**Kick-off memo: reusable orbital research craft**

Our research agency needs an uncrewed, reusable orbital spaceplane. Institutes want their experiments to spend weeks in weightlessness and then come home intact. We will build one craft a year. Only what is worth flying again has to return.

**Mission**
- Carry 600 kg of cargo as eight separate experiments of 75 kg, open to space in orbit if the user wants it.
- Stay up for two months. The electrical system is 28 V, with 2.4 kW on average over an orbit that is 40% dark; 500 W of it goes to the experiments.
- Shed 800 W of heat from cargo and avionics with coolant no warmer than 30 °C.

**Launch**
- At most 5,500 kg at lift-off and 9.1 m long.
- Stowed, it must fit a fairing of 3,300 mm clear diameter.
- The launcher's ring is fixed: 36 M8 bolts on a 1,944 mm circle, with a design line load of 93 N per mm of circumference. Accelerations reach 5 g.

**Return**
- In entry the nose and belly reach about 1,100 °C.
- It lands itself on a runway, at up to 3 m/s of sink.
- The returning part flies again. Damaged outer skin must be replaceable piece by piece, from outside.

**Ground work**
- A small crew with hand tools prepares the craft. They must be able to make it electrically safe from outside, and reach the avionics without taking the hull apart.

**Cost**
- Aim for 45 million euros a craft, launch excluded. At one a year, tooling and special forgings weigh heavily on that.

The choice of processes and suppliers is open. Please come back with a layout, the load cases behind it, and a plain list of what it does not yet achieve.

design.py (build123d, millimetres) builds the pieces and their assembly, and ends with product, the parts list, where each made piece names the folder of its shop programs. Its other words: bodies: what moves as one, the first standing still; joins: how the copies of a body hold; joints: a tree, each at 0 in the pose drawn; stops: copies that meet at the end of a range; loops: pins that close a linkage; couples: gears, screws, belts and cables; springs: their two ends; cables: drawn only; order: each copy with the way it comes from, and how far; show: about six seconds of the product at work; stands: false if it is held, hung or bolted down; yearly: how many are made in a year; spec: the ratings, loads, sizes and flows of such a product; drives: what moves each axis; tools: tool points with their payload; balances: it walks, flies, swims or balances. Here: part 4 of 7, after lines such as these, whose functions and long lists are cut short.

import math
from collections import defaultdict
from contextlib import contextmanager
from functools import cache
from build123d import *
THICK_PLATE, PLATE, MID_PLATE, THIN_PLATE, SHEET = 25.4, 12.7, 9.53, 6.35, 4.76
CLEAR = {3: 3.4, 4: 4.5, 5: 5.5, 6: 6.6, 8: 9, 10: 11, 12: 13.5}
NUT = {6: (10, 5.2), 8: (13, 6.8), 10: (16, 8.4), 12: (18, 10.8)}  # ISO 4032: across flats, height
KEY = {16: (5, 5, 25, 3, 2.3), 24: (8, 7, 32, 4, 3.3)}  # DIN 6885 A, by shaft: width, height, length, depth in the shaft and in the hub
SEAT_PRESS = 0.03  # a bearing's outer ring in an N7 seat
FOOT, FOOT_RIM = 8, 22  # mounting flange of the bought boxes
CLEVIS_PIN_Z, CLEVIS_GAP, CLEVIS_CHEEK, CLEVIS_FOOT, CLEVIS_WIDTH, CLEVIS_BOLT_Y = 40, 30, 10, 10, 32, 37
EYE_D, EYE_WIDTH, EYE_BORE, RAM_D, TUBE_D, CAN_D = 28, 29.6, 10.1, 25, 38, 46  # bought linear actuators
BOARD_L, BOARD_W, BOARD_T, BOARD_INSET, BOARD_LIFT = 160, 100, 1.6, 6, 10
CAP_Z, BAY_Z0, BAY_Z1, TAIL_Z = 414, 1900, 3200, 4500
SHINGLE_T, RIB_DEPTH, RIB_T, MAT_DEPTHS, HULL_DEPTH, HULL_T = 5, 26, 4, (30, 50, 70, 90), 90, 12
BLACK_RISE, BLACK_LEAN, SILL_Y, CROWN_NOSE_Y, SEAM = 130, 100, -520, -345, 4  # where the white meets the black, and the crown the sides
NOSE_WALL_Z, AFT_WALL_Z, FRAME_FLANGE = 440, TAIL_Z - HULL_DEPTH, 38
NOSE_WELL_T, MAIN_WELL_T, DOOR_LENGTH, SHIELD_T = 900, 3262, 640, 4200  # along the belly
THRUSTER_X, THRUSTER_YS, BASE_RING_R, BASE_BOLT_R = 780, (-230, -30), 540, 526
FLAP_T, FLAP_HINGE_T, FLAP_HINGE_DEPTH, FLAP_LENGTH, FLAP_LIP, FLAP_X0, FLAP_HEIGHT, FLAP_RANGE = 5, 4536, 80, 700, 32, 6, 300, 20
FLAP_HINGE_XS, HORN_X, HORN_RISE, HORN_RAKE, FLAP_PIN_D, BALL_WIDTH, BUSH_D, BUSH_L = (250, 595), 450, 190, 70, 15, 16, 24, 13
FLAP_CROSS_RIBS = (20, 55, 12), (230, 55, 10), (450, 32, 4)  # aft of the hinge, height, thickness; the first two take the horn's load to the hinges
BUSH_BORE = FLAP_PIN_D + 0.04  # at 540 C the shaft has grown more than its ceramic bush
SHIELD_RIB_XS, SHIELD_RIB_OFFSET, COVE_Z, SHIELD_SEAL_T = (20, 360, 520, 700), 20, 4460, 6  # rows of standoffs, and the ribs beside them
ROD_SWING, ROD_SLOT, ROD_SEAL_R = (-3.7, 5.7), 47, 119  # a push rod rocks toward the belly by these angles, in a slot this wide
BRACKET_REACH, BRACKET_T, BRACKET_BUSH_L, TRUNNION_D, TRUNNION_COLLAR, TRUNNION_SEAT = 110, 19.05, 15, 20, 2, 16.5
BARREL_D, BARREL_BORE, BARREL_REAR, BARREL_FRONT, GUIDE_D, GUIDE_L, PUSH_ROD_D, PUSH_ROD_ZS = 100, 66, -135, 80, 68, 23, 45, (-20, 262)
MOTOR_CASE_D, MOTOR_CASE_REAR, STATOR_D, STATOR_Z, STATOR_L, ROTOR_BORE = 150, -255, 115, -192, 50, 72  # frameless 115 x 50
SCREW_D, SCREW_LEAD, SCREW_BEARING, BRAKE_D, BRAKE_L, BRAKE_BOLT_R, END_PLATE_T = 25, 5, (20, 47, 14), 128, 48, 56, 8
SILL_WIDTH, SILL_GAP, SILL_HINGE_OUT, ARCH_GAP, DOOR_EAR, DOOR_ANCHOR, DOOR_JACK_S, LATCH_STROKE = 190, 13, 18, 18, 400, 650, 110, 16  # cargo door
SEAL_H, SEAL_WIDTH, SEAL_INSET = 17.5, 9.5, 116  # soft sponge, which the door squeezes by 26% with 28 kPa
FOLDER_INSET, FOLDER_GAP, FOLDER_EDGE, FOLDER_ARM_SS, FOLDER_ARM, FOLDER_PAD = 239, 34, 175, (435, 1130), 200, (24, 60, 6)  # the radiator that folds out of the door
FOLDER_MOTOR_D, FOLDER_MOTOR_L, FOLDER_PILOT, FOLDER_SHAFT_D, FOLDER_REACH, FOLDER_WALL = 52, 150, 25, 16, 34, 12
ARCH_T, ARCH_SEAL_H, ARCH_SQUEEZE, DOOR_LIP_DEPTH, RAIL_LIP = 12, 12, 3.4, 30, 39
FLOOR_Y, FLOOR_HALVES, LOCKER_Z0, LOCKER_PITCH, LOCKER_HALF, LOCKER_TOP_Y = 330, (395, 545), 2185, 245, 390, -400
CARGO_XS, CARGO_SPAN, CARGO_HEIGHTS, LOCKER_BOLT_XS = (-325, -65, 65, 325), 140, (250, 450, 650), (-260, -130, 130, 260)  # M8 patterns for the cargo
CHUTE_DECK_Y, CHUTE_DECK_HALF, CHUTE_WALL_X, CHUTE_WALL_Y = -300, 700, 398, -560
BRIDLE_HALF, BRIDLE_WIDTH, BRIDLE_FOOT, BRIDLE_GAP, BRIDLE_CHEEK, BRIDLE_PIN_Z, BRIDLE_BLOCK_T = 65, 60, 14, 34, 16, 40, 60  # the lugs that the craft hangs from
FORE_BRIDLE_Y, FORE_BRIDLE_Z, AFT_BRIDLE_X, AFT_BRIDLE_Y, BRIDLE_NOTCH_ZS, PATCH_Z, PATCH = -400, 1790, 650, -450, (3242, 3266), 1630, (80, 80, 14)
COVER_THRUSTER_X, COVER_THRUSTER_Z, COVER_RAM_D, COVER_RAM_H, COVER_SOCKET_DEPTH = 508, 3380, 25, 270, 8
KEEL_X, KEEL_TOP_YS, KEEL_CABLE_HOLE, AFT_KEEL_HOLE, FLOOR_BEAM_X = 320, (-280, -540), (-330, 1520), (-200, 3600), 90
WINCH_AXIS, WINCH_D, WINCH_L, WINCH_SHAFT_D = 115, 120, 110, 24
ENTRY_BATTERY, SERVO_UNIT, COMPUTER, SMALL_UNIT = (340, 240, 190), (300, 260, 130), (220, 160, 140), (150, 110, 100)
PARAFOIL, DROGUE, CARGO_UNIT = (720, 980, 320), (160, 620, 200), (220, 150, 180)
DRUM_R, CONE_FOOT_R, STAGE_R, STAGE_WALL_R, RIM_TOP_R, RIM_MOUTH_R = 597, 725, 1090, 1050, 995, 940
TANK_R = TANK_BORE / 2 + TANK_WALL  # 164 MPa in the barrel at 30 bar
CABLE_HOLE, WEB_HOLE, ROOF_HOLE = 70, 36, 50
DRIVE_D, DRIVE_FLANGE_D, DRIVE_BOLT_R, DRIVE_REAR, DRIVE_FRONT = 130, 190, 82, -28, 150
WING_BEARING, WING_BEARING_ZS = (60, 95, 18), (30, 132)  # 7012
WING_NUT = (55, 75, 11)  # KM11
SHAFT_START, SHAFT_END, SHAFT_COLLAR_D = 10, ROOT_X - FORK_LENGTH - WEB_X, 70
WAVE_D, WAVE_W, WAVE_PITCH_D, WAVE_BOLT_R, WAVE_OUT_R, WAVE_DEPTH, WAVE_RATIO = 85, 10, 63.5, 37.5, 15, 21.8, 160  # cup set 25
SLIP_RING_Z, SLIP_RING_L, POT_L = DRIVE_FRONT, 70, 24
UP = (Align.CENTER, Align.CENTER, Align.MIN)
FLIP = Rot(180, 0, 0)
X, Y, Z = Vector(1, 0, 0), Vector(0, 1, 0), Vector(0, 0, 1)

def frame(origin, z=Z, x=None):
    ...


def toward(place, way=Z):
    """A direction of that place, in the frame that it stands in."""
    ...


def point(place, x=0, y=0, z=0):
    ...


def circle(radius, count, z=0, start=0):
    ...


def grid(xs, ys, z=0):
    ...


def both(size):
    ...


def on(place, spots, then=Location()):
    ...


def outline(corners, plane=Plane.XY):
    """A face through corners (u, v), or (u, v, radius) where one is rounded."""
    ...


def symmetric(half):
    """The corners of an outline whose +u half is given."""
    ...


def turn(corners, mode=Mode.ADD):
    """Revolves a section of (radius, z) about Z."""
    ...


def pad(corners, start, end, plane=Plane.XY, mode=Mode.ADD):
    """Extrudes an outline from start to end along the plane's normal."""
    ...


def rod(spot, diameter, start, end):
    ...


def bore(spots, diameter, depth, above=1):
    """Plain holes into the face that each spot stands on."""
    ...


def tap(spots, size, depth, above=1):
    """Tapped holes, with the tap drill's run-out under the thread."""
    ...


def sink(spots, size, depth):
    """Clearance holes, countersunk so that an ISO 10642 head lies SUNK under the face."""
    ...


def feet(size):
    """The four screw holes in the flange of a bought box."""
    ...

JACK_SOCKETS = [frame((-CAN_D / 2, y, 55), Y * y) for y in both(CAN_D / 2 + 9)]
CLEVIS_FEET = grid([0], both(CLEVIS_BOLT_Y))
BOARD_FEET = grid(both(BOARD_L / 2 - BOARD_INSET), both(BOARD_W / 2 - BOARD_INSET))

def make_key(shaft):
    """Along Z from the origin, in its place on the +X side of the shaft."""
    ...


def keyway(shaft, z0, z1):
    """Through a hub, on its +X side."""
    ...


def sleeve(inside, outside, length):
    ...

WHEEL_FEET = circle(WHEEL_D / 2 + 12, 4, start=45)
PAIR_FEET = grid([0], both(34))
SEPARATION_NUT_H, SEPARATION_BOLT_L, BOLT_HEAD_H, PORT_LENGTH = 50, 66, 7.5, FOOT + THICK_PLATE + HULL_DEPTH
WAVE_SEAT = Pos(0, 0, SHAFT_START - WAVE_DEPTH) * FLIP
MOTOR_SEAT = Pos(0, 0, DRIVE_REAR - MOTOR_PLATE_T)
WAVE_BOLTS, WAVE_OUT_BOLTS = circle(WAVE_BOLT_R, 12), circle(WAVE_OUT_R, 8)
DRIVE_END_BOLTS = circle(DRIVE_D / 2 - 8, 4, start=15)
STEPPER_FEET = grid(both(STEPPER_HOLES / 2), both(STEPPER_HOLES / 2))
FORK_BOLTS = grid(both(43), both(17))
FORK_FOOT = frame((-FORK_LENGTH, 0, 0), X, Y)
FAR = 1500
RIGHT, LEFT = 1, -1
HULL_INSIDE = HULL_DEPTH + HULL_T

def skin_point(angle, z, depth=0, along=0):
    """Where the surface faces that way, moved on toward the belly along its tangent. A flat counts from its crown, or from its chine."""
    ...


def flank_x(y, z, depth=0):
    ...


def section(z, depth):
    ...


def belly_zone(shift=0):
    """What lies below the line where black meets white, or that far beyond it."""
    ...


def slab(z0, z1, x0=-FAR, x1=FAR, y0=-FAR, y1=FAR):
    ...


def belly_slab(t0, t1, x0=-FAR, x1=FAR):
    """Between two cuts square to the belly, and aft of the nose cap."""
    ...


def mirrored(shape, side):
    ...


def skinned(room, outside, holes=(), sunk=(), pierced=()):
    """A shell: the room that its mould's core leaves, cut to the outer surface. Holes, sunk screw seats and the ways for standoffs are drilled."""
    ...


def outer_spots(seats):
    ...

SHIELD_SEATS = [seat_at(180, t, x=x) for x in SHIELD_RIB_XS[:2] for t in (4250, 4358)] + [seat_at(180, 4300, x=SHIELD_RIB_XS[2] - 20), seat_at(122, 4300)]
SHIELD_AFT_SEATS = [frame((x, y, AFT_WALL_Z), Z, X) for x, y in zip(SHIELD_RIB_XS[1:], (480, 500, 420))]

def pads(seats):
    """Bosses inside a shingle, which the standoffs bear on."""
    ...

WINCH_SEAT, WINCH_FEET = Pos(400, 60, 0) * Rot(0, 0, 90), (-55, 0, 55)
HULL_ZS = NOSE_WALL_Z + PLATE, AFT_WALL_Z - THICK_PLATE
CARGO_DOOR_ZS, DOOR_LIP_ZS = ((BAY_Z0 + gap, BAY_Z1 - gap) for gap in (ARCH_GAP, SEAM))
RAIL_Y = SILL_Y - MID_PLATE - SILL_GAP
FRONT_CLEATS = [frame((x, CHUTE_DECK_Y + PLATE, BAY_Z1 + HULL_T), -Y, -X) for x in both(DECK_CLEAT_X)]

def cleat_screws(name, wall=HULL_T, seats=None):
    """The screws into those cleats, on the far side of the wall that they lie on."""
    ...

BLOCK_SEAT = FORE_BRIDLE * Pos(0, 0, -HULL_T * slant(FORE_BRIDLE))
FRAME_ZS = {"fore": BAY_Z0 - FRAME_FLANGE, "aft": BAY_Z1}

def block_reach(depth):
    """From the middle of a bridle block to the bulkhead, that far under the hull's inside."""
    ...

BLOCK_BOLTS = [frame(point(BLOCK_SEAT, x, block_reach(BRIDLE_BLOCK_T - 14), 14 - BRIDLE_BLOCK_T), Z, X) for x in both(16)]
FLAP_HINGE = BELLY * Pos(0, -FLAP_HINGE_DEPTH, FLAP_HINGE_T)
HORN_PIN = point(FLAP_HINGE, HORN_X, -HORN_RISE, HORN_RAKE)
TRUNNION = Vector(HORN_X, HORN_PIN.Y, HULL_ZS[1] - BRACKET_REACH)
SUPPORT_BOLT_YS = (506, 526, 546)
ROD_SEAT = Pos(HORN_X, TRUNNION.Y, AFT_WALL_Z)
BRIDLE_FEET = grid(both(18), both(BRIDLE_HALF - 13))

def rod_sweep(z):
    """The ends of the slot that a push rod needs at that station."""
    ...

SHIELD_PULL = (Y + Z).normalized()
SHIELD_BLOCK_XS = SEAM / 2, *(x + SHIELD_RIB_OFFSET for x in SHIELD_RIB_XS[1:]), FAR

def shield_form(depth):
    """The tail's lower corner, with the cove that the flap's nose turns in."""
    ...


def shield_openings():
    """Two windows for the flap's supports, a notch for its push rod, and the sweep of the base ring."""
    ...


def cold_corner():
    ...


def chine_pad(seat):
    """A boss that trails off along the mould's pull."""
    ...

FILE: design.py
@cache
def shield_hollow():
    """All that lies behind a shield's skin, ribs and bosses."""
    across = Plane((0, 600, AFT_WALL_Z), x_dir=X, z_dir=X.cross(SHIELD_PULL)).offset(-400)
    blades = [Solid.extrude(outline([(x - 1, -250), (x + 1, -250), (x + 5, 120), (x - 5, 120)], across), across.z_dir * 800) for x in SHIELD_BLOCK_XS[1:-1]]
    return shield_form(SHINGLE_T).cut(*(blade - shield_form(RIB_DEPTH) for blade in blades), *pads(SHIELD_SEATS[:-1] + SHIELD_AFT_SEATS), chine_pad(SHIELD_SEATS[-1]))


@cache
def shield_room():
    region = belly_slab(SHIELD_T + SEAM / 2, 2 * TAIL_Z, SEAM / 2) & belly_zone(SEAM / 2)
    return region.cut(shield_hollow(), *shield_openings())


SHIELD_SINKS = outer_spots(SHIELD_SEATS) + on(Location(), SHIELD_AFT_SEATS, Pos(0, 0, HULL_DEPTH))


@cache
def make_hinge_shield(side):
    return mirrored(make_hinge_shield(RIGHT), side) if side == LEFT else skinned(shield_room(), shield_form(0), sunk=SHIELD_SINKS)


def shield_filling(x0, x1):
    """From the belly's mats round the corner to the white covering and the base ring."""
    region = belly_slab(SHIELD_T, 2 * TAIL_Z, x0, x1) & belly_zone(-SEAM / 2)
    return region.cut(cold_corner(), rod(Location(), 2 * BASE_RING_R + 2, AFT_WALL_Z - 1, TAIL_Z))


@cache
def shield_block_room(number):
    """The blocks butt under the shield's ribs. Each flap support has a slit of its own thickness, and the push rod a notch."""
    slits = [frame((x, 497, AFT_WALL_Z), SHIELD_PULL, X) * slab(-100, 200, *both(PLATE / 2), *both(50)) & slab(AFT_WALL_Z - 1, TAIL_Z) for x in FLAP_HINGE_XS]
    notch = ROD_SEAT * Solid.extrude(outline(symmetric([(ROD_SLOT / 2, -200), (ROD_SLOT / 2, rod_sweep(TAIL_Z)[1], PUSH_ROD_D / 2)]), Plane.XY.offset(-1)), Z * 2 * HULL_DEPTH)
    return shield_filling(*SHIELD_BLOCK_XS[number:number + 2]).cut(*slits, notch)


@cache
def make_shield_block(number, side):
    if side == LEFT:
        return mirrored(make_shield_block(number, RIGHT), side)
    x0, x1 = SHIELD_BLOCK_XS[number:number + 2]
    return skinned(shield_block_room(number), shield_hollow(), pierced=[seat for seat in SHIELD_SEATS + SHIELD_AFT_SEATS if x0 < seat.position.X < x1])


@cache
def make_shield_seal():
    """Squeezed between the two shields and their blocks, through the whole depth of the insulation."""
    return skinned(shield_filling(*both(SHIELD_SEAL_T / 2)), shield_form(1))


@cache
def flap_form(depth):
    """The belly and chine of the tail, carried on aft of the hinge."""
    tail = Face(section(TAIL_Z, depth))
    return Solid.extrude(Pos(0, FLAP_HINGE_DEPTH - skin_point(180, TAIL_Z).Y, -TAIL_Z - 100) * tail, Z * (FLAP_LENGTH + 200))


FLAP_PINS = [frame((x, y, z), X, Y) for x, y, z in (*((x, 0, 0) for x in FLAP_HINGE_XS), (HORN_X, -HORN_RISE, HORN_RAKE))]


@cache
def flap_room():
    """Drawn about the hinge, with Y out of the belly."""
    skin, end, top = FLAP_HINGE_DEPTH, FLAP_LENGTH - FLAP_LIP, FLAP_HINGE_DEPTH - FLAP_HEIGHT

    def rib(x, corners):
        wedge = Solid.extrude(outline([(x - 3, top - 10), (x + 3, top - 10), (x + 6.5, skin), (x - 6.5, skin)], Plane.XY.offset(-100)), Z * FAR)
        return Solid.extrude(outline(corners, Plane.YZ.offset(x - 10)), X * 20) & wedge
    cheek = BALL_WIDTH / 2 + 0.1 + BUSH_L / 2
    lugs = [rib(x + dx, [(skin, 2 - FLAP_LIP), (-28, -26, 20), (-28, 40, 30), (skin - 20, end - 15), (skin, end - 10)]) for x in FLAP_HINGE_XS for dx in both(cheek)]
    horns = [rib(HORN_X + dx, [(skin, 2 - FLAP_LIP), (-HORN_RISE - 26, HORN_RAKE - 22, 16), (-HORN_RISE - 26, HORN_RAKE + 26, 16), (20, 260, 80), (skin - 20, end - 15), (skin, end - 10)]) for dx in both(cheek)]
    cross = [Solid.extrude(outline([(skin - h, z - t / 2), (skin - h, z + t / 2), (skin, z + t / 2 + 1), (skin, z - t / 2 - 1)], Plane.YZ), X * 800) for z, h, t in FLAP_CROSS_RIBS]
    plan = outline([(skin + 20, -FLAP_LIP), (0, 2 - FLAP_LIP, 30), (top - 12, 110, 40), (skin - 130, 320, 200), (skin - 50, end - 2), (skin + 20, end)], Plane.YZ.offset(FLAP_X0))
    return (Solid.extrude(plan, X * FAR) - flap_form(FLAP_T).cut(*lugs, *cross)).fuse(*horns)


@cache
def make_body_flap(side):
    with BuildPart() as flap:
        add(skinned(flap_room(), flap_form(0)))
        bore(FLAP_PINS, BUSH_D, 25, 25)
    return mirrored(flap.part, side)


@cache
def make_flap_bush():
    with BuildPart() as bush:
        turn([(BUSH_BORE / 2, 0), (BUSH_D / 2 - 0.53, 0), (BUSH_D / 2 - 0.03, 0.5), (BUSH_D / 2 - 0.03, BUSH_L), (BUSH_BORE / 2 + 0.5, BUSH_L), (BUSH_BORE / 2, BUSH_L - 0.5)])
    return bush.part


FLAP_PIN_GRIP = BALL_WIDTH + 2 * BUSH_L + 0.4
FLAP_WASHER, CASTLE_NUT, SPLIT_PIN_D = (10.5, 25, 4), (8, 12, 2.8), 2.5  # DIN 7349: bore, outside, thickness; DIN 935 M10: body, height, slots; ISO 1234
FLAP_THREAD_ZS = -FLAP_PIN_GRIP - 5, -FLAP_PIN_GRIP - 20
SPLIT_PIN_Z = -FLAP_PIN_GRIP - FLAP_WASHER[2] - CASTLE_NUT[0] - SPLIT_PIN_D / 2


@cache
def make_flap_shaft():
    """A bar through its head holds it while the nut is drawn up. The washer is centred on a plain pilot and bears on 75 mm2 of shoulder, so the bushes stay free."""
    r, (start, end) = FLAP_PIN_D / 2 - 0.03, FLAP_THREAD_ZS
    with BuildPart() as shaft:
        turn([(0, 8), (10.5, 8), (11, 7.5), (11, 0), (r, 0), (r, 0.3 - FLAP_PIN_GRIP), (r - 0.3, -FLAP_PIN_GRIP), (5, -FLAP_PIN_GRIP), (5, start + 3), (3.9, start + 3), (3.9, start),
              (5, start), (5, end + 1), (4, end), (0, end)])
        bore([frame((11, 0, 4), X)], 4, 22)
        bore([frame((5, 0, SPLIT_PIN_Z), X)], SPLIT_PIN_D, 10)
    return shaft.part


@cache
def make_castle_nut():
    """DIN 935, with a slot along X."""
    body, height, slot = CASTLE_NUT
    with BuildPart() as nut:
        with BuildSketch():
            RegularPolygon(NUT[10][0] / 2, 6, major_radius=False, rotation=30)
            Circle(5, mode=Mode.SUBTRACT)
        extrude(amount=height)
        with Locations([Pos(0, 0, body) * Rot(0, 0, 60 * k) for k in range(3)]):
            Box(2 * NUT[10][0], slot, height, align=UP, mode=Mode.SUBTRACT)
    return nut.part


@cache
def make_split_pin():
    """ISO 1234, from the foot of its eye toward -Z. Its legs are spread behind the nut, and drawn shut."""
    with BuildPart() as pin:
        turn([(0, 5), (2.2, 5, 2), (2.2, 1), (1.15, 0), (1.15, -25), (0, -25)])
    return pin.part


@cache
def make_flap_support():
    """Drawn about the hinge; it stands on the aft bulkhead."""
    y, z = FLAP_HINGE.position.Y, FLAP_HINGE.position.Z
    with BuildPart() as support:
        pad([(495 - y, AFT_WALL_Z - z), (560 - y, AFT_WALL_Z - z), (25, -55, 20), (25, 25, 24), (-25, 25, 24), (-38, -45, 25), (495 - y, AFT_WALL_Z - z + 28, 8)], *both(PLATE / 2), Plane.YZ)
        bore([frame((PLATE / 2, 0, 0), X)], 25, PLATE)
        tap([frame((0, bolt - y, AFT_WALL_Z - z), -Z) for bolt in SUPPORT_BOLT_YS], 8, 19)
    return support.part


@cache
def make_hinge_ball():
    with BuildPart() as ball:
        Sphere(11.5)
        Box(30, 30, BALL_WIDTH, mode=Mode.INTERSECT)
        Hole(FLAP_PIN_D / 2)
    return ball.part


@cache
def make_hinge_race():
    """Supplied 0.04 over size, for a reamed 25 hole."""
    with BuildPart() as race:
        Cylinder(12.52, PLATE)
        Sphere(11.52, mode=Mode.SUBTRACT)
    return race.part


ROD_END_REACH = HORN_PIN.Z - TRUNNION.Z - PUSH_ROD_ZS[1]
BARREL_BOLTS, END_BOLTS, NUT_BOLTS = circle(60, 6), circle(69.5, 6), circle(25.5, 6)
BRAKE_BOLTS, RESOLVER_BOLTS = circle(BRAKE_BOLT_R, 3, start=30), circle(26, 3)
SCREW_BEARING_ZS = BARREL_REAR - SCREW_BEARING[2], BARREL_REAR - 2 * SCREW_BEARING[2] - 6
BRAKE_Z, SCREW_TAIL_D, SCREW_NUT = MOTOR_CASE_REAR - END_PLATE_T, 16, (20, 32, 6)
ROTOR_KEY = Pos(0, 0, STATOR_Z - 40)


@cache
def make_rod_end():
    """Its eye at the origin and its stud toward -Z."""
    with BuildPart() as end:
        Cylinder(19, 12, rotation=(90, 0, 0))
        add([rod(Location(), 12, -30, 0), rod(Location(), 22, -ROD_END_REACH, -24), rod(Location(), 16, -ROD_END_REACH - 26, -30)])
        Cylinder(11, BALL_WIDTH, rotation=(90, 0, 0))
        Cylinder(FLAP_PIN_D / 2, 2 * BALL_WIDTH, rotation=(90, 0, 0), mode=Mode.SUBTRACT)
    return end.part


@cache
def make_screw_barrel():
    """The actuator's parts are drawn about its trunnions, which lie along Y."""
    r, flange, guide = BARREL_D / 2, MOTOR_CASE_D / 2 - 5, GUIDE_D / 2
    with BuildPart() as barrel:
        turn([(BARREL_BORE / 2 + 0.5, BARREL_REAR), (flange, BARREL_REAR), (flange, BARREL_REAR + 10), (r, BARREL_REAR + 10, 2), (r, BARREL_FRONT - 1), (r - 1, BARREL_FRONT), (guide + 0.7, BARREL_FRONT),
              (guide, BARREL_FRONT - 0.7), (guide, BARREL_FRONT - GUIDE_L), (BARREL_BORE / 2, BARREL_FRONT - GUIDE_L), (BARREL_BORE / 2, BARREL_REAR + 0.5)])
        bore(on(Pos(0, 0, BARREL_REAR + 10), BARREL_BOLTS), CLEAR[6], 10)
        bore([frame((0, side * r, 0), Y * side) for side in (1, -1)], TRUNNION_D, 20)
    return barrel.part


@cache
def make_rod_guide():
    """Bonded into the barrel's mouth."""
    r, hole = GUIDE_D / 2 - 0.03, PUSH_ROD_D / 2 + 0.03
    with BuildPart() as guide:
        turn([(hole + 1, 0), (r - 0.5, 0), (r, 0.5), (r, GUIDE_L), (hole, GUIDE_L), (hole, 1)])
    return guide.part


@cache
def make_rod_seal():
    """It grips the push rod and is squeezed against the bulkhead all round the slot, so no gas flows into the hull.
    Its face is a sphere about the trunnions: the squeeze stays the same as the actuator rocks."""
    with BuildPart() as gland:
        Cylinder(BARREL_D / 2, ROD_SEAL_R, align=UP)
        Hole(PUSH_ROD_D / 2 - 1.5)
        with Locations((0, 0, -BARREL_FRONT)):
            Sphere(ROD_SEAL_R, mode=Mode.INTERSECT)
    return gland.part


@cache
def make_actuator_trunnion():
    """Pressed into the barrel up to its collar, which the bracket keeps there."""
    tight, free, tip = TRUNNION_D / 2 + 0.03, TRUNNION_D / 2 - 0.02, TRUNNION_COLLAR + BRACKET_T
    with BuildPart() as pin:
        turn([(0, -TRUNNION_SEAT), (tight - 0.5, -TRUNNION_SEAT), (tight, 0.5 - TRUNNION_SEAT), (tight, 0), (13, 0), (13, TRUNNION_COLLAR), (free, TRUNNION_COLLAR), (free, tip - 1), (free - 1, tip), (0, tip)])
    return pin.part


@cache
def make_push_rod():
    r, (z0, z1) = PUSH_ROD_D / 2 - 0.03, PUSH_ROD_ZS
    with BuildPart() as ram:
        turn([(13.5, z0), (31, z0), (31, z0 + 12), (r, z0 + 12, 1), (r, z1 - 1.5), (r - 1.5, z1), (0, z1), (0, z0 + 150), (13.5, z0 + 150)])
        tap([Pos(0, 0, z1)], 16, 30)
        tap(on(Pos(0, 0, z0), NUT_BOLTS, FLIP), 5, 9)
    return ram.part


@cache
def make_motor_case():
    r, seat, land = MOTOR_CASE_D / 2, (SCREW_BEARING[1] - SEAT_PRESS) / 2, SCREW_BEARING[1] / 2 - 3
    first, second = SCREW_BEARING_ZS
    with BuildPart() as case:
        turn([(seat + 0.5, BARREL_REAR), (r - 1, BARREL_REAR), (r, BARREL_REAR - 1), (r, MOTOR_CASE_REAR), (STATOR_D / 2 + 1, MOTOR_CASE_REAR), (STATOR_D / 2 + 0.03, MOTOR_CASE_REAR + 1), (STATOR_D / 2 + 0.03, STATOR_Z),
              (STATOR_D / 2 - 2, STATOR_Z), (STATOR_D / 2 - 2, second), (seat + 0.5, second), (seat, second + 0.5), (seat, first - 6), (land, first - 6), (land, first), (seat, first), (seat, BARREL_REAR - 0.5)])
        tap(on(Pos(0, 0, BARREL_REAR), BARREL_BOLTS), 6, 14)
        tap(on(Pos(0, 0, MOTOR_CASE_REAR), END_BOLTS, FLIP), 5, 14)
        bore([frame((-r, 0, second - 9), -X), frame((r, 0, second - 15.5), X)], 12, 22)
    return case.part


@cache
def make_rotor_hub():
    r, z1 = ROTOR_BORE / 2 - 0.02, SCREW_BEARING_ZS[1] - 11
    with BuildPart() as hub:
        turn([(SCREW_TAIL_D / 2 + 0.5, z1), (20, z1), (20, STATOR_Z + 3), (r + 3, STATOR_Z + 3), (r + 3, STATOR_Z), (r, STATOR_Z), (r, STATOR_Z - STATOR_L + 0.5), (r - 0.5, STATOR_Z - STATOR_L),
              (SCREW_TAIL_D / 2, STATOR_Z - STATOR_L), (SCREW_TAIL_D / 2, z1 - 0.5)])
        bore([frame((20, 0, z1 - 4.5), X)], 5, 13)
        keyway(SCREW_TAIL_D, STATOR_Z - STATOR_L, z1)
    return hub.part

@cache
def make_brake_plate():
    """Closes the motor; the brake's disc rubs on it."""
    with BuildPart() as plate:
        turn([(18, BRAKE_Z), (MOTOR_CASE_D / 2 - 0.5, BRAKE_Z), (MOTOR_CASE_D / 2, BRAKE_Z + 0.5), (MOTOR_CASE_D / 2, MOTOR_CASE_REAR), (18, MOTOR_CASE_REAR)])
        bore(on(Pos(0, 0, MOTOR_CASE_REAR), END_BOLTS), CLEAR[5], END_PLATE_T)
        bore(on(Pos(0, 0, MOTOR_CASE_REAR), BRAKE_BOLTS), 6, END_PLATE_T)
    return plate.part


@cache
def make_ball_screw():
    with BuildPart() as screw:
        add([rod(Location(), SCREW_D, BARREL_REAR, 55), rod(Location(), SCREW_BEARING[0], SCREW_BEARING_ZS[1] - 11, 0), rod(Location(), SCREW_TAIL_D, BRAKE_Z - BRAKE_L - 18, 0)])
        with Locations((SCREW_TAIL_D / 2, 0, SCREW_BEARING_ZS[1] - 15.5)):
            Box(2, SCREW_TAIL_D, 7, mode=Mode.SUBTRACT)
        add(ROTOR_KEY * make_key(SCREW_TAIL_D), mode=Mode.SUBTRACT)
    return screw.part


@cache
def make_ball_nut():
    z = PUSH_ROD_ZS[0]
    with BuildPart() as nut:
        turn([(SCREW_D / 2 + 0.03, z), (31, z), (31, z - 10), (20, z - 10), (20, z - 40), (SCREW_D / 2 + 0.03, z - 40)])
        bore(on(Pos(0, 0, z), NUT_BOLTS), CLEAR[5], 10)
    return nut.part


@cache
def make_flap_stator():
    r, z0 = STATOR_D / 2, STATOR_Z - STATOR_L
    with BuildPart() as stator:
        turn([(43.5, z0), (45, z0), (45, z0 - 6.5, 3), (r - 3, z0 - 6.5, 3), (r - 3, z0), (r, z0), (r, STATOR_Z), (r - 3, STATOR_Z), (r - 3, STATOR_Z + 6.5, 3), (45, STATOR_Z + 6.5, 3), (45, STATOR_Z), (43.5, STATOR_Z)])
    return stator.part


@cache
def make_brake_body():
    """Z points away from the face that it is bolted to."""
    with BuildPart() as brake:
        turn([(49, 0), (BRAKE_D / 2, 0), (BRAKE_D / 2, BRAKE_L), (18, BRAKE_L), (18, 9.1), (49, 9.1)])
        bore(on(Pos(0, 0, BRAKE_L), BRAKE_BOLTS), CLEAR[6], BRAKE_L)
        bore(on(Pos(0, 0, BRAKE_L), RESOLVER_BOLTS), 4, 10)
    return brake.part


@cache
def make_brake_disc():
    with BuildPart() as disc:
        turn([(SCREW_TAIL_D / 2, 0.05), (47, 0.05), (47, 9.05), (17, 9.05), (17, 20), (SCREW_TAIL_D / 2, 20)])
    return disc.part


@cache
def make_resolver_stator():
    with BuildPart() as stator:
        add(sleeve(28.2, 62, 18))
        bore(on(Pos(0, 0, 18), RESOLVER_BOLTS), CLEAR[4], 18)
    return stator.part


# ---------------------------------------------------------------- cargo bay and its door
def sill_frame(side):
    """On the line of the door's edge, at the front of the bay: Z runs aft along it and u toward +X, on either side."""
    ends = [Vector(side * (flank_x(SILL_Y - MID_PLATE, z) + SILL_HINGE_OUT), SILL_Y - MID_PLATE - SILL_GAP / 2, z) for z in (BAY_Z0, BAY_Z1)]
    along = (ends[1] - ends[0]).normalized()
    return frame(ends[0], along, Y.cross(along))


DOOR_AXIS, LATCH_LINE = sill_frame(LEFT), sill_frame(RIGHT)
DOOR_HINGE_SS, LATCH_SS, DOOR_LEAF_WIDTH = (300, 1080), (330, 980), 30
DOOR_LEAF_FEET = [frame((u, SILL_GAP / 2, 0), -Y, X) for u in (70, 100, 130)]
RAIL_UNDER = frame((0, -SILL_GAP / 2, 0), Y, X)
DOOR_JACK_SEATS = DOOR_AXIS * frame((DOOR_ANCHOR, FLOOR_Y - DOOR_AXIS.position.Y, DOOR_JACK_S), -Y, -X), DOOR_AXIS * Pos(DOOR_EAR, 0, DOOR_JACK_S) * RAIL_UNDER
STRIKERS = [LATCH_LINE * Pos(-SILL_WIDTH - SILL_HINGE_OUT - 25, 0, s) * RAIL_UNDER for s in LATCH_SS]
LATCH_SEAT, LATCH_FEET = Pos(0, 27, SILL_GAP + MID_PLATE), grid([35], (20, 90))
RADIATOR_ZS = BAY_Z0 + 280, BAY_Z1 - 30
FOLDER = LATCH_LINE * Pos(-FOLDER_INSET, CLEVIS_PIN_Z - SILL_GAP / 2, 0)  # on the folding radiator's axis, under the right rail
FOLDER_FACE_Y = (SILL_GAP + SHEET) / 2 - CLEVIS_PIN_Z
FOLDER_ARMS, FOLDER_ARM_FEET = on(FOLDER, [Pos(0, 0, s) for s in FOLDER_ARM_SS]), [frame((-u, FOLDER_FACE_Y, 0), -Y, X) for u in (55, 120, 185)]
FOLDER_DRIVE = FOLDER_ARMS[0] * Pos(0, 0, FOLDER_REACH)  # the motor's seat
FOLDER_MOTOR_FEET, FOLDER_FEET = grid(both(23), both(23)), [frame((x, FOLDER_WALL - CLEVIS_PIN_Z, z), Y, X) for x in (-5, 17) for z in (-28, -62)]
FOLDER_CLEVIS = FOLDER_ARMS[1] * frame((0, -CLEVIS_PIN_Z, 0), Y, -X)
FOLDER_HOLES = [FOLDER * frame((-25, -CLEVIS_PIN_Z - MID_PLATE, s), Y, X) for s in (680, 710, 735)]  # for the motor's cable and two hoses
FLOOR = frame((0, FLOOR_Y, 0), -Y, X)
CARGO_UNIT_SEAT = Pos(-215, 1975, 0)
LOCKER_ZS = [LOCKER_Z0 + k * LOCKER_PITCH for k in range(5)]
LOCKER_BOLTS = on(FLOOR, grid(LOCKER_BOLT_XS, LOCKER_ZS, -PLATE), FLIP)


def door_leaves(moving):
    """The hinge leaves on the sill, or those on the rail beside them."""
    return [DOOR_AXIS * Pos(0, 0, s + way * (DOOR_LEAF_WIDTH / 2) * (1 if moving else -1)) * Rot(180 * moving, 0, 0) for s, way in zip(DOOR_HINGE_SS, (1, -1))]


def edge_strip(side, y, zs, u0, u1, thickness):
    """A flat bar along the flank at that level, from u0 to u1 inside the outer surface."""
    corners = [(side * (flank_x(y - thickness, z) - u), z) for u, ends in ((u0, zs), (u1, zs[::-1])) for z in ends]
    return Solid.extrude(outline(corners, Plane.XZ.offset(-y)), -Y * thickness)


@cache
def make_sill(side):
    with BuildPart() as sill:
        add(edge_strip(side, SILL_Y, (BAY_Z0 + 1, BAY_Z1 - 1), 0, SILL_WIDTH, MID_PLATE))
        bore([leaf * foot for leaf in door_leaves(False) for foot in DOOR_LEAF_FEET] if side == LEFT else [striker * LATCH_SEAT * foot for striker in STRIKERS for foot in LATCH_FEET], 5, MID_PLATE)
    return sill.part


@cache
def make_door_rail(side):
    with BuildPart() as rail:
        add([edge_strip(side, RAIL_Y, zs, 0, width, MID_PLATE) for zs, width in ((CARGO_DOOR_ZS, SILL_WIDTH + 14), (DOOR_LIP_ZS, RAIL_LIP))])
        if side == LEFT:
            pad([(-DOOR_EAR + 160, -95), (26, -52, 15), (26, 52, 15), (-DOOR_EAR + 160, 85)], -MID_PLATE, 0, Plane(DOOR_JACK_SEATS[1]))
            bore([leaf * foot for leaf in door_leaves(True) for foot in DOOR_LEAF_FEET], 5, MID_PLATE)
        bore([seat * foot for seat in (DOOR_JACK_SEATS[1:] if side == LEFT else [*STRIKERS, FOLDER_CLEVIS]) for foot in CLEVIS_FEET], 6, MID_PLATE)
        if side == RIGHT:
            bore(on(FOLDER_DRIVE, FOLDER_FEET), 6, FOLDER_WALL + MID_PLATE)
    return rail.part


@cache
def make_door_seal(side):
    """Squeezed by the rail. At each end it turns outboard along the arch, to meet that one's seal."""
    y, z0, z1, turned = SILL_Y - MID_PLATE, BAY_Z0 + ARCH_T, BAY_Z1 - ARCH_T, ARCH_GAP - ARCH_T + SEAL_WIDTH
    with BuildPart() as seal:
        add(edge_strip(side, y, (z0, z1), RAIL_LIP, SEAL_INSET + SEAL_WIDTH, SEAL_H))
        add(edge_strip(side, y, (z0 + turned, z1 - turned), 0, SEAL_INSET, SEAL_H), mode=Mode.SUBTRACT)
    return seal.part


ARCH_DEPTHS = DOOR_LIP_DEPTH - ARCH_SQUEEZE, DOOR_LIP_DEPTH - ARCH_SQUEEZE + ARCH_SEAL_H, HULL_INSIDE + HULL_T


def arch(name, outer, inner):
    """At an end of the bay, from sill to sill, between those depths."""
    z, way = (BAY_Z0, Z) if name == "fore" else (BAY_Z1, -Z)
    middle = z + way.Z * (SEAM + ARCH_T) / 2  # of what the lip covers
    with BuildPart() as band:
        extrude(Pos(0, 0, z - middle) * Face(section(middle, outer), [section(middle, inner)]), ARCH_T, dir=way)
        add(slab(0, TAIL_Z, y1=SILL_Y - MID_PLATE), mode=Mode.INTERSECT)
    return band.part


@cache
def make_arch_land(name):
    """Stiff insulating board on a bulkhead's edge. The door's end passes it with 6 to spare."""
    return arch(name, *ARCH_DEPTHS[1:])


@cache
def make_arch_seal(name):
    """On the rim of the land. The door's lip comes down on it and nothing rubs: with the sills' seals it takes 900 N m to shut, of the 2,230 that the actuator has there."""
    return arch(name, *ARCH_DEPTHS[:2])


@cache
def make_door_radiator():
    """Lies on the rails, and faces space when the door is open."""
    y = RAIL_Y - MID_PLATE
    with BuildPart() as plate:
        pad(symmetric([(flank_x(y, z) - SILL_WIDTH - 4, z, 5) for z in RADIATOR_ZS]), -y, SHEET - y, Plane.XZ)
        bore([seat * foot * Pos(0, 0, -MID_PLATE) for seat in (*STRIKERS, FOLDER_CLEVIS) for foot in CLEVIS_FEET], 24, SHEET)
        bore(FOLDER_HOLES, 16, SHEET)
    return plate.part


def line_x(line, u, z):
    """Where a line that runs u beside one of the door's edges crosses that station."""
    start, along = point(line, u), toward(line)
    return start.X + (z - start.Z) * along.X / along.Z


FOLDER_PADS = [frame((line_x(DOOR_AXIS, FOLDER_EDGE + 17, z), DOOR_AXIS.position.Y + way * SHEET / 2, z), Y * way, toward(DOOR_AXIS, X)) for z in (2400, 2900) for way in both(1)]


@cache
def make_radiator_pad():
    with BuildPart() as block:
        Box(*FOLDER_PAD, align=UP)
    return block.part


@cache
def make_folding_radiator():
    """Lies under the door's radiator, with its free edge held between rail and sill, and turns out beyond the open door.
    Both its faces and the door's one make 2.6 m2 in the clear, which shed the 752 W at 1 C and 1,120 W at 30 C."""
    y = -DOOR_AXIS.position.Y
    with BuildPart() as plate:
        pad([(line_x(line, u, z), z, 5) for line, u, zs in ((FOLDER, -FOLDER_GAP, RADIATOR_ZS), (DOOR_AXIS, FOLDER_EDGE, RADIATOR_ZS[::-1])) for z in zs], y - SHEET / 2, y + SHEET / 2, Plane.XZ)
        bore([arm * foot for arm in FOLDER_ARMS for foot in FOLDER_ARM_FEET], CLEAR[6], 1, SHEET + 1)
    return plate.part


def radiator_arm(eye):
    face = FOLDER_FACE_Y
    with BuildPart() as arm:
        pad([(18, 18, 16), (18, -18, 16), (12 - FOLDER_GAP, -18, 10), (-FOLDER_GAP - 4, face, 3), (-FOLDER_ARM, face, 2), (-FOLDER_ARM, face + 22, 3), (-14, 18, 30)], *both(EYE_WIDTH / 2))
        bore([Pos(0, 0, EYE_WIDTH / 2)], eye, EYE_WIDTH)
        tap(FOLDER_ARM_FEET, 6, 14)
    return arm.part


@cache
def make_driven_radiator_arm():
    with BuildPart() as arm:
        add(radiator_arm(FOLDER_SHAFT_D))
        keyway(FOLDER_SHAFT_D, *both(EYE_WIDTH / 2))
    return arm.part


@cache
def make_idle_radiator_arm():
    """Turns in a clevis, which also locates the radiator along its axis."""
    return radiator_arm(10)


@cache
def make_radiator_bracket():
    """An angle on the rail, drawn about the motor's seat."""
    foot, half = FOLDER_WALL - CLEVIS_PIN_Z, FOLDER_MOTOR_D / 2 + 3
    with BuildPart() as angle:
        pad([(-CLEVIS_PIN_Z, 0), (half, 0, 1), (half, -FOLDER_WALL, 2), (foot, -FOLDER_WALL, 6), (foot, -74, 2), (-CLEVIS_PIN_Z, -74)], *both(half), Plane.YZ)
        bore([Location()], FOLDER_PILOT, FOLDER_WALL)
        bore(FOLDER_MOTOR_FEET, 5, 2 * FOLDER_WALL)
        sink(FOLDER_FEET, 6, FOLDER_WALL)
    return angle.part


@cache
def make_radiator_motor():
    half = FOLDER_MOTOR_D / 2 + 2
    with BuildPart() as motor:
        pad(symmetric([(half, -half, 3), (half, half, 3)]), 0, FOOT)
        add([rod(Location(), FOLDER_MOTOR_D, 0, FOLDER_MOTOR_L), rod(Location(), FOLDER_PILOT - 0.05, -3, 0)])
        bore([FLIP], FOLDER_SHAFT_D + 0.04, 40, 4)
        add(rod(Location(), 2 * FOLDER_SHAFT_D + 1, 30, 40), mode=Mode.SUBTRACT)
        bore(on(Pos(0, 0, FOOT), FOLDER_MOTOR_FEET), CLEAR[5], FOOT)
    return motor.part


FOLDER_KEY = Pos(0, 0, -FOLDER_REACH - KEY[FOLDER_SHAFT_D][2] / 2)


@cache
def make_radiator_shaft():
    """The gear motor's output, with the last planet carrier on its inner end."""
    with BuildPart() as shaft:
        add([rod(Location(), FOLDER_SHAFT_D - 0.02, -FOLDER_REACH - CLEVIS_GAP / 2, 39.9), rod(Location(), 2 * FOLDER_SHAFT_D, 30.1, 39.9)])
        add(FOLDER_KEY * make_key(FOLDER_SHAFT_D), mode=Mode.SUBTRACT)
    return shaft.part


@cache
def make_door_leaf():
    """Half of a cargo door hinge, about its axis; +Y faces the plate that it is screwed to."""
    with BuildPart() as leaf:
        pad([(145, SILL_GAP / 2), (145, 0.6 - SILL_GAP / 2, 1), (12, 0.6 - SILL_GAP / 2, 4), (12, -12, 1), (-12, -12, 11), (-12, 12, 11), (12, 12, 1), (12, SILL_GAP / 2, 4)], *both(DOOR_LEAF_WIDTH / 2 - 0.05))
        bore([Pos(0, 0, DOOR_LEAF_WIDTH / 2)], 12, DOOR_LEAF_WIDTH)
        for foot in DOOR_LEAF_FEET:
            add(rod(foot, CLEAR[5], -1, SILL_GAP) + foot * Solid.make_cone(CLEAR[5] / 2, 6.6, 3.85, Plane.XY.offset(SILL_GAP - 3.45)), mode=Mode.SUBTRACT)
    return leaf.part


LATCH_BOLT = frame((0, 0, CLEVIS_PIN_Z - SILL_GAP - MID_PLATE), Y, X)


@cache
def make_latch_case():
    with BuildPart() as case:
        add([slab(0, FOOT, -20, 44, 0, 110), slab(0, 38, -20, 22, 0, 110)])
        bore([LATCH_BOLT * FLIP], 9.56, 70)
        bore(on(Pos(0, 0, FOOT), LATCH_FEET), CLEAR[5], FOOT)
    return case.part


@cache
def make_latch_bolt():
    with BuildPart() as bolt:
        turn([(0, 0), (2.5, 0), (4.75, 4), (4.75, 64), (0, 64)])
    return bolt.part


@cache
def make_bay_floor():
    with BuildPart() as floor:
        pad(symmetric(list(zip(FLOOR_HALVES, (FRAME_ZS["fore"] + HULL_T, BAY_Z1)))), -PLATE, 0, Plane(FLOOR))
        bore(on(DOOR_JACK_SEATS[0], CLEVIS_FEET) + on(FLOOR * CARGO_UNIT_SEAT, feet(CARGO_UNIT)), 6, PLATE)
        bore(on(FLOOR, grid(CARGO_XS, [z + (LOCKER_PITCH + span) / 2 for z in LOCKER_ZS[:-1] for span in both(CARGO_SPAN)])), 8, PLATE)
        bore(LOCKER_BOLTS, CLEAR[8], PLATE)
    return floor.part


def locker_wall(length, slots, from_top):
    """An upright plate, slotted half way for those that cross it."""
    height = FLOOR_Y - LOCKER_TOP_Y
    with BuildPart() as plate:
        pad(symmetric([(length / 2, 0), (length / 2, height, 10)]), *both(PLATE / 2), Plane.XZ)
        with BuildSketch(Plane.XZ):
            with Locations([(u, height * from_top) for u in slots]):
                SlotCenterToCenter(height, PLATE + 0.2, rotation=90)
        extrude(amount=PLATE, both=True, mode=Mode.SUBTRACT)
        bore([frame(((a + b) / 2, PLATE, 90), Y) for a, b in zip(slots, slots[1:])], 60, 2 * PLATE)
    return plate.part


@cache
def make_long_wall():
    return locker_wall(4 * LOCKER_PITCH + 48, [k * LOCKER_PITCH for k in range(-2, 3)], True)


@cache
def make_cross_wall():
    """Each locker's 75 kg are bolted to the floor and to these."""
    with BuildPart() as plate:
        add(locker_wall(2 * LOCKER_HALF + 48, (-LOCKER_HALF, 0, LOCKER_HALF), False))
        bore([frame((x, PLATE / 2, height), Y) for x in CARGO_XS for height in CARGO_HEIGHTS], 8, PLATE)
        tap(on(Location(), grid(LOCKER_BOLT_XS, [0]), FLIP), 8, 20)
    return plate.part


# ---------------------------------------------------------------- keel walls
def keel_frame(x):
    """An upright plane, facing +X; u runs along Y and v aft."""
    return frame((x, 0, 0), X, Y)


def tub_y(z, gap=0):
    return skin_point(180, z, HULL_INSIDE + gap).Y


KEEL_BATTERY_SEAT, DISTRIBUTION_SEAT = (keel_frame(KEEL_X - PLATE / 2) * Pos(y, z, 0) * FLIP for y, z in ((-135, 1730), (-70, 700)))
SERVO_SEAT = keel_frame(PLATE / 2) * Pos(-145, 3875, 0) * Rot(0, 0, 90)


@cache
def make_fore_keel():
    """Runs from the nose bulkhead to the bay. Batteries and distribution unit hang on its inboard face, and lift out once the forward crown is unscrewed."""
    z0, z1 = HULL_ZS[0], FRAME_ZS["fore"]
    with BuildPart() as plate:
        pad([(tub_y(z0, 22), z0 + 16, 5), (tub_y(z1, 22), z1, 5), (KEEL_TOP_YS[1], z1, 5), (KEEL_TOP_YS[0], z0, 5), (145, z0), (145, z0 + 16, 7)], *both(PLATE / 2))
        bore(on(keel_frame(KEEL_X).inverse(), on(KEEL_BATTERY_SEAT, feet(ENTRY_BATTERY)) + on(DISTRIBUTION_SEAT, feet(SERVO_UNIT))), 6, PLATE)
        bore([Pos(*KEEL_CABLE_HOLE, PLATE / 2)], CABLE_HOLE, PLATE)
    return plate.part


@cache
def make_floor_beam():
    z0, z1 = FRAME_ZS["fore"] + FRAME_FLANGE + 2, BAY_Z1 - 2
    with BuildPart() as beam:
        pad([(FLOOR_Y + PLATE, z0), (tub_y(z0, 0.05), z0), (tub_y(z1, 0.05), z1), (FLOOR_Y + PLATE, z1)], *both(PLATE / 2))
    return beam.part


@cache
def make_aft_keel():
    """Stands between the main wells, under the canopies' deck."""
    z0, z1, top = BAY_Z1 + FRAME_FLANGE + 2, AFT_WALL_Z - TANK_R - 90, CHUTE_DECK_Y + PLATE
    with BuildPart() as plate:
        pad([(top, z0), (tub_y(z0, 0.05), z0), (tub_y(z1, 0.05), z1), (top, z1)], *both(PLATE / 2))
        bore(on(keel_frame(0).inverse() * SERVO_SEAT, feet(SERVO_UNIT)), 6, PLATE)
        bore([Pos(*AFT_KEEL_HOLE, PLATE / 2)], CABLE_HOLE, PLATE)
    return plate.part


@cache
def make_chute_wall():
    """Parts the parafoil from a drogue."""
    with BuildPart() as plate:
        pad([(CHUTE_DECK_Y, BAY_Z1 + FRAME_FLANGE + 2), (CHUTE_DECK_Y, HULL_ZS[1]), (CHUTE_WALL_Y, HULL_ZS[1], 10), (CHUTE_WALL_Y, BAY_Z1 + FRAME_FLANGE + 2, 10)], *both(PLATE / 2))
    return plate.part


# ---------------------------------------------------------------- canopies and winches
CHUTE_DECK = frame((0, CHUTE_DECK_Y, 0), -Y, X)
DECK_UNITS = [("Parafoil pack", PARAFOIL, Pos(0, 3800, 0)), ("Drogue pack", DROGUE, Pos(508, 3950, 0)), ("Drogue pack", DROGUE, Pos(-508, 3950, 0)),
              *(("Entry battery", ENTRY_BATTERY, Pos(x, 4170, -PLATE) * FLIP) for x in both(480))]
LINE_HOLES = grid(both(470), [3520])
COVER_THRUSTERS, COVER_THRUSTER_FEET = grid(both(COVER_THRUSTER_X), [COVER_THRUSTER_Z]), grid(both(34), both(34))
BRIDLE_PIN = frame((0, BRIDLE_GAP / 2 + BRIDLE_CHEEK, BRIDLE_PIN_Z), Y)
GEARMOTOR_BOLTS, WINCH_KEY, LINE_END_Z = circle(42, 4, start=45), Pos(0, 0, 48), 70


@cache
def make_chute_deck():
    with BuildPart() as deck:
        pad(symmetric([(CHUTE_DECK_HALF, BAY_Z1 + HULL_T), (CHUTE_DECK_HALF, HULL_ZS[1])]), -PLATE, 0, Plane(CHUTE_DECK))
        bore([CHUTE_DECK * seat * foot for _, size, seat in DECK_UNITS for foot in feet(size)], 6, PLATE)
        bore(on(CHUTE_DECK, LINE_HOLES), CABLE_HOLE, PLATE)
        bore([CHUTE_DECK * seat * foot for seat in COVER_THRUSTERS for foot in COVER_THRUSTER_FEET], 8, PLATE)
        bore(cleat_screws("deck", PLATE) + cleat_screws("deck", PLATE, FRONT_CLEATS), CLEAR[10], PLATE)
        for side in (RIGHT, LEFT):  # with the parafoil out, these reach the boards, winches and batteries below
            pad([(side * x, z, 40) for x, z in ((40, 3400), (330, 3400), (330, 4020), (40, 4020))], -PLATE, 0, Plane(CHUTE_DECK), Mode.SUBTRACT)
    return deck.part


def pack_socket(size):
    return frame((0, -size[1] / 2 - 14, 60), -Y)


@cache
def canopy_pack(size):
    """A pressure-packed canopy in its tray, with a socket for its firing lead. The screws hold only the pack; its risers go to the bridle lugs."""
    with BuildPart() as pack:
        Box(*size, align=UP)
        fillet(pack.edges().group_by(Axis.Z)[-1], 70)
        Box(size[0] + 2 * FOOT_RIM, size[1], FOOT, align=UP)
        bore(on(Pos(0, 0, FOOT), feet(size)), CLEAR[6], FOOT)
        add(rod(pack_socket(size), 26, -15, 0))
    return pack.part


@cache
def make_bridle_lug():
    """Four of them stand round the centre of mass, and the craft hangs level from them. A 4 g opening pulls with 34 kN on one."""
    inner, outer, top = BRIDLE_GAP / 2, BRIDLE_GAP / 2 + BRIDLE_CHEEK, BRIDLE_PIN_Z + 22
    with BuildPart() as lug:
        pad(symmetric([(BRIDLE_HALF, 0), (BRIDLE_HALF, BRIDLE_FOOT, 1), (outer, BRIDLE_FOOT, 8), (outer, top, 3), (inner, top, 3), (inner, BRIDLE_FOOT, 8)]), *both(BRIDLE_WIDTH / 2), Plane.YZ)
        bore(on(Pos(0, 0, BRIDLE_FOOT), BRIDLE_FEET), CLEAR[10], BRIDLE_FOOT)
        bore([BRIDLE_PIN], 20, BRIDLE_CHEEK + 1)
        bore([Rot(0, 0, 180) * BRIDLE_PIN], 16, BRIDLE_CHEEK + 1)
    return lug.part


@cache
def make_bridle_block():
    """Backs a forward lug inside the hull, and leads its pull into the bay's bulkhead."""
    with BuildPart() as block:
        pad([(-BRIDLE_HALF, 0), (block_reach(0), 0), (block_reach(BRIDLE_BLOCK_T), -BRIDLE_BLOCK_T), (10, -BRIDLE_BLOCK_T, 10), (-BRIDLE_HALF, -36, 3)], *both(BRIDLE_WIDTH / 2), Plane.YZ)
        tap(BRIDLE_FEET, 10, 27)
        tap(on(BLOCK_SEAT.inverse(), BLOCK_BOLTS), 10, 26)
    return block.part


@cache
def make_cover_thruster():
    """Its ram stands in a socket under the front of the parachute cover, and throws it up into the wind. Drawn as one piece."""
    with BuildPart() as thruster:
        pad(symmetric([(45, -45, 11), (45, 45, 11)]), 0, PLATE)
        turn([(0, 0), (22, 0), (22, 240), (COVER_RAM_D / 2, 240), (COVER_RAM_D / 2, COVER_RAM_H, 3), (0, COVER_RAM_H)])
        bore(on(Pos(0, 0, PLATE), COVER_THRUSTER_FEET), CLEAR[8], PLATE)
    return thruster.part


@cache
def make_patch_antenna():
    with BuildPart() as patch:
        Box(*PATCH, align=UP)
        chamfer(patch.edges().group_by(Axis.Z)[-1], 3)
    return patch.part


@cache
def make_winch_bracket():
    """Drawn about the drum's axis."""
    with BuildPart() as bracket:
        pad(symmetric([(75, -WINCH_AXIS), (75, 30 - WINCH_AXIS, 20), (55, 58, 40)]), *both(PLATE / 2))
        bore([Pos(0, 0, PLATE / 2)], 60.5, PLATE)
        bore(on(Pos(0, 0, PLATE / 2), GEARMOTOR_BOLTS), CLEAR[6], PLATE)
        tap([frame((u, -WINCH_AXIS, 0), -Y) for u in WINCH_FEET], 8, 20)
    return bracket.part


@cache
def make_winch_motor():
    with BuildPart() as motor:
        turn([(0, -215), (30, -215), (30, -190), (42, -190), (42, -90), (52, -90), (52, 0), (30, 0), (30, 4), (0, 4)])
        bore([Pos(0, 0, 4)], WINCH_SHAFT_D + 0.06, 60)
        bore(GEARMOTOR_BOLTS, 6, 14)
    return motor.part


@cache
def make_winch_shaft():
    with BuildPart() as shaft:
        add(rod(Location(), WINCH_SHAFT_D, -55.9, 85))
        with Locations((WINCH_SHAFT_D / 2, 0, 35)):
            Box(4, WINCH_SHAFT_D, 16, mode=Mode.SUBTRACT)
        add(WINCH_KEY * make_key(WINCH_SHAFT_D), mode=Mode.SUBTRACT)
    return shaft.part


@cache
def make_winch_drum():
    r, hole = WINCH_D / 2, WINCH_SHAFT_D / 2 + 0.01
    with BuildPart() as drum:
        turn([(hole + 0.5, 0), (26, 0), (26, 20), (r + 20, 20), (r + 20, 26), (r, 26), (r, WINCH_L - 6), (r + 20, WINCH_L - 6), (r + 20, WINCH_L), (r - 10, WINCH_L), (r - 10, 62), (hole, 62), (hole, 0.5)])
        bore([frame((26, 0, 10), X)], 8, 16)
        bore([frame((r, 0, LINE_END_Z), X)], 5, 12)  # the line is knotted inside
        keyway(WINCH_SHAFT_D, 0, 62)
    return drum.part


# ---------------------------------------------------------------- putting it together
# On the cold structure, screws and nuts are of class 12.9 or its match and go in with locking compound. At the nose cap, shingles and flap hinges they are of nickel alloy, and dry.
places = defaultdict(list)
bodies = {"re-entry module": []}
joins, joints, stops, loops, couples, springs, drives, cables = [], [], [], [], [], [], [], []
benches = [[]]  # the steps of the whole, and of each group that is being built aside
jack_sockets = {}
HULL, SERVICE = "re-entry module", "service module"


def place(kind, at, body):
    places[kind].append(at)
    bodies.setdefault(body, []).append(name := f"{kind}-{len(places[kind])}")
    return name


def step(names, way=None, travel=0, path=None):
    """One step of the order: these copies come from that way, or along that path from their place outward."""
    move = {"path": path} if path else {"from": way, "travel": travel} if way else {}
    benches[-1].append({"put": list(names), **move})


def put(kind, at, body, way=None, travel=0, path=None):
    step([name := place(kind, at, body)], way, travel, path)
    return name


def mount(kind, at, body, travel=60):
    """Sets a piece onto its seat, along the seat's normal."""
    return put(kind, at, body, toward(at), travel)


def fasten(kind, spots, body, travel, side=None):
    """Screws or nuts along their own axes, brought in from the side by one move or a list of moves if given; those that point the same way go in at one step."""
    ways = defaultdict(list)
    for spot in spots:
        ways[tuple(round(v, 5) for v in toward(spot))].append(place(kind, spot, body))
    for way, names in ways.items():
        step(names, way, travel, side and [Vector(way) * travel, *(side if isinstance(side, list) else [side])])
    return [name for names in ways.values() for name in names]


def washers(size, spots, body, side=None):
    fasten(f"Washer M{size}", spots, body, 20, side)


def ring_washers(size, spots, body):
    """Round the outside of the stage: those of each half come in from their own side."""
    for way in both(Y):
        washers(size, [spot for spot in spots if spot.position.dot(way) > 0], body, way * STAGE_R)


def screws(size, length, seat, spots, grip, body, side=None):
    return fasten(f"Screw M{size}x{length}", on(seat, spots, Pos(0, 0, grip)), body, length + 2, side)


def ring_screws(size, length, seat, spots, grip, body):
    """A bolt circle under an overhang: each screw comes in radially."""
    for spot in spots:
        screws(size, length, seat, [spot], grip, body, toward(seat * spot, X) * 300)


def box(kind, size, seat, body):
    name = mount(kind, seat, body)
    screws(6, 20, seat, feet(size), FOOT, body)
    return name


def can(kind, seat, body):
    name = mount(kind, seat, body, 30)
    screws(5, 20, seat, PAIR_FEET, FOOT, body)
    return name


def service_port(kind, seat, body):
    put(kind, seat, body, -toward(seat), PORT_LENGTH)
    screws(5, 20, seat * FLIP, PAIR_FEET, 0, body)


def cable_bushes(plate, spots, body, hole=CABLE_HOLE):
    join("glue", plate, *fasten(f"Cable bush {hole}", spots, body, 16))


def board(plate, seat, body):
    join("glue", plate, mount("Heat pad", seat, body, 10))
    fasten("Board spacer", on(seat, BOARD_FEET), body, 8)
    name = mount("Drive board", seat * Pos(0, 0, BOARD_LIFT), body, 20)
    screws(3, 6, seat, BOARD_FEET, BOARD_LIFT + BOARD_T, body)
    return name


@contextmanager
def group(name, way=None, travel=0, path=None, **more):
    benches.append([])
    yield
    steps = benches.pop()
    benches[0].append({"group": name, "steps": steps})
    step(["@" + name], way, travel, path)
    benches[-1][-1].update(more)


def join(how, first, *others):
    joins.extend([first, other, how] for other in others)


def hinge(name, base, moves, at, axis, span=None, **more):
    joints.append({"name": name, "type": "hinge", "on": base, "moves": moves, "at": at, "axis": axis, **({"range": span} if span else {}), **more})


def drive(joint, by, rated, peak, speed, brake=False):
    """Torques are the least over the range. A self-locking screw or worm counts as a brake."""
    drives.append({"joint": joint, "by": by, "rated": rated, "peak": peak, "speed": speed, "brake": brake})


def bearing(kind, at, fixed, turning, way, travel):
    names = place(f"{kind} outer ring", at, fixed), place(f"{kind} inner ring", at, turning)
    step(names, way, travel)
    return names


def clevis(seat, body):
    mount("Clevis", seat, body, 15)
    screws(6, 20, seat, CLEVIS_FEET, CLEVIS_FOOT, body)


def clevis_pin(seat, body, side=None, travel=55):
    fasten("Shoulder screw 10x40", [seat * frame((0, CLEVIS_GAP / 2 + CLEVIS_CHEEK, CLEVIS_PIN_Z), Y)], body, travel, side)


def actuator(name, kind, jack, tail, tail_body, head, head_body, motor_side, way, travel=60, pins_from=None, pin_tail=True):
    """Hangs a linear actuator between two clevises; gives its case and rod."""
    start, end = point(tail, z=CLEVIS_PIN_Z), point(head, z=CLEVIS_PIN_Z)
    along, pin, out = (end - start).normalized(), toward(tail, Y), (end - start).length - jack[0]
    across = pin.cross(along)
    across *= -math.copysign(1, across.dot(motor_side))
    at = frame(start, along, across)
    parts = [place(f"{kind} case", at, f"{name} case"), place(f"{kind} rod", frame(end, along, across), f"{name} rod")]
    step(parts, way, travel)
    clevis_pin(head, head_body, pins_from)
    if pin_tail:
        clevis_pin(tail, tail_body, pins_from)
    jack_sockets[name] = on(at, JACK_SOCKETS)
    hinge(f"{name} swing", tail_body, f"{name} case", start, pin, [-45, 45])
    joints.append({"name": f"{name} stroke", "type": "slide", "on": f"{name} case", "moves": f"{name} rod", "at": end, "axis": along, "range": [-out, jack[1] - out]})
    loops.append({"between": [f"{name} rod", head_body], "at": end, "axis": pin})
    return parts


def reaction_wheel(number, seat):
    name = f"reaction wheel {number}"
    parts = [place("Reaction wheel case", seat, SERVICE), place("Reaction wheel rotor", seat, name)]
    step(parts, toward(seat), 30)
    screws(6, 20, seat, WHEEL_FEET, FOOT, SERVICE)
    hinge(name, SERVICE, name, point(seat, z=45), toward(seat))
    drive(name, parts, 0.2, 0.2, 36000)

def wing_drive(side, seat):
    """Stepper, strain-wave set, shaft in two bearings, slip ring and potentiometers."""
    hub, rotor, out = f"{side} wing hub", f"{side} wing rotor", toward(seat)
    with group(f"{side} wing drive", out, 200):
        shaft = put("Wing shaft", seat, hub)
        fork = put("Root fork", seat * Pos(0, 0, SHAFT_END) * FORK_FOOT.inverse(), hub, out, 20)
        screws(8, 30, seat * Pos(0, 0, SHAFT_END) * FLIP, FORK_BOLTS, 14, hub)
        ring, sensor = seat * Pos(0, 0, SLIP_RING_Z), seat * Pos(0, 0, SLIP_RING_Z + SLIP_RING_L)
        with group(f"{side} slip ring", -out, 250):
            step(pair := [place("Slip ring case", ring, SERVICE), place("Slip ring rotor", ring, hub)])
            step(wiper := [place("Potentiometer track", sensor, SERVICE), place("Potentiometer wiper", sensor, hub)], out, 20)
            screws(3, 30, sensor, circle(48, 3), POT_L, SERVICE)
        join("clamp", shaft, pair[1], wiper[1])
        outer = bearing("Wing bearing", seat * Pos(0, 0, WING_BEARING_ZS[1]), SERVICE, hub, -out, 160)
        housing = put("Drive housing", seat, SERVICE, -out, 160)
        ring_screws(5, 20, ring, DRIVE_END_BOLTS, FOOT, SERVICE)
        inner = bearing("Wing bearing", seat * Pos(0, 0, WING_BEARING_ZS[0]), SERVICE, hub, -out, 90)
        join("press", shaft, outer[1], inner[1])
        join("press", housing, outer[0], inner[0])
        put("Wing lock nut", seat * Pos(0, 0, WING_BEARING_ZS[0] - WING_NUT[2]), hub, -out, 70)
        wave, motor = seat * WAVE_SEAT, seat * MOTOR_SEAT * Pos(0, 0, -3)
        put("Spline seat", seat, SERVICE, -out, 40)
        step(gears := [place("Circular spline", wave, SERVICE), place("Flexspline", wave, hub)], -out, 50)
        screws(4, 20, wave, WAVE_BOLTS, WAVE_W, SERVICE)
        screws(4, 14, wave, WAVE_OUT_BOLTS, 5.3 - WAVE_DEPTH, hub)
        with group(f"{side} stepper", -out, 40):
            put("Motor plate", motor, SERVICE)
            step(stepper := [place("Stepper", motor, SERVICE), place("Stepper shaft", motor, rotor)], -out, 25)
            screws(4, 10, motor * FLIP, STEPPER_FEET, 5, SERVICE)
            generator = put("Wave generator", wave, rotor, out, 25)
            fasten("Set screw M4x8", [wave * frame((11.5, 0, WAVE_W + 3.5), X)], rotor, 10)
        screws(5, 20, motor, on(Location(), DRIVE_END_BOLTS, FLIP), 0, SERVICE)
    screws(8, 25, seat, circle(DRIVE_BOLT_R, 6), 12, SERVICE)
    hinge(f"{side} wing", SERVICE, hub, point(seat, z=90), out)
    hinge(rotor, SERVICE, rotor, point(motor), out)
    couples.append({"follows": rotor, "drive": f"{side} wing", "ratio": -WAVE_RATIO, "between": [generator, gears[1]], "unit": True})
    drive(f"{side} wing", stepper, 60, 110, 1)
    return fork
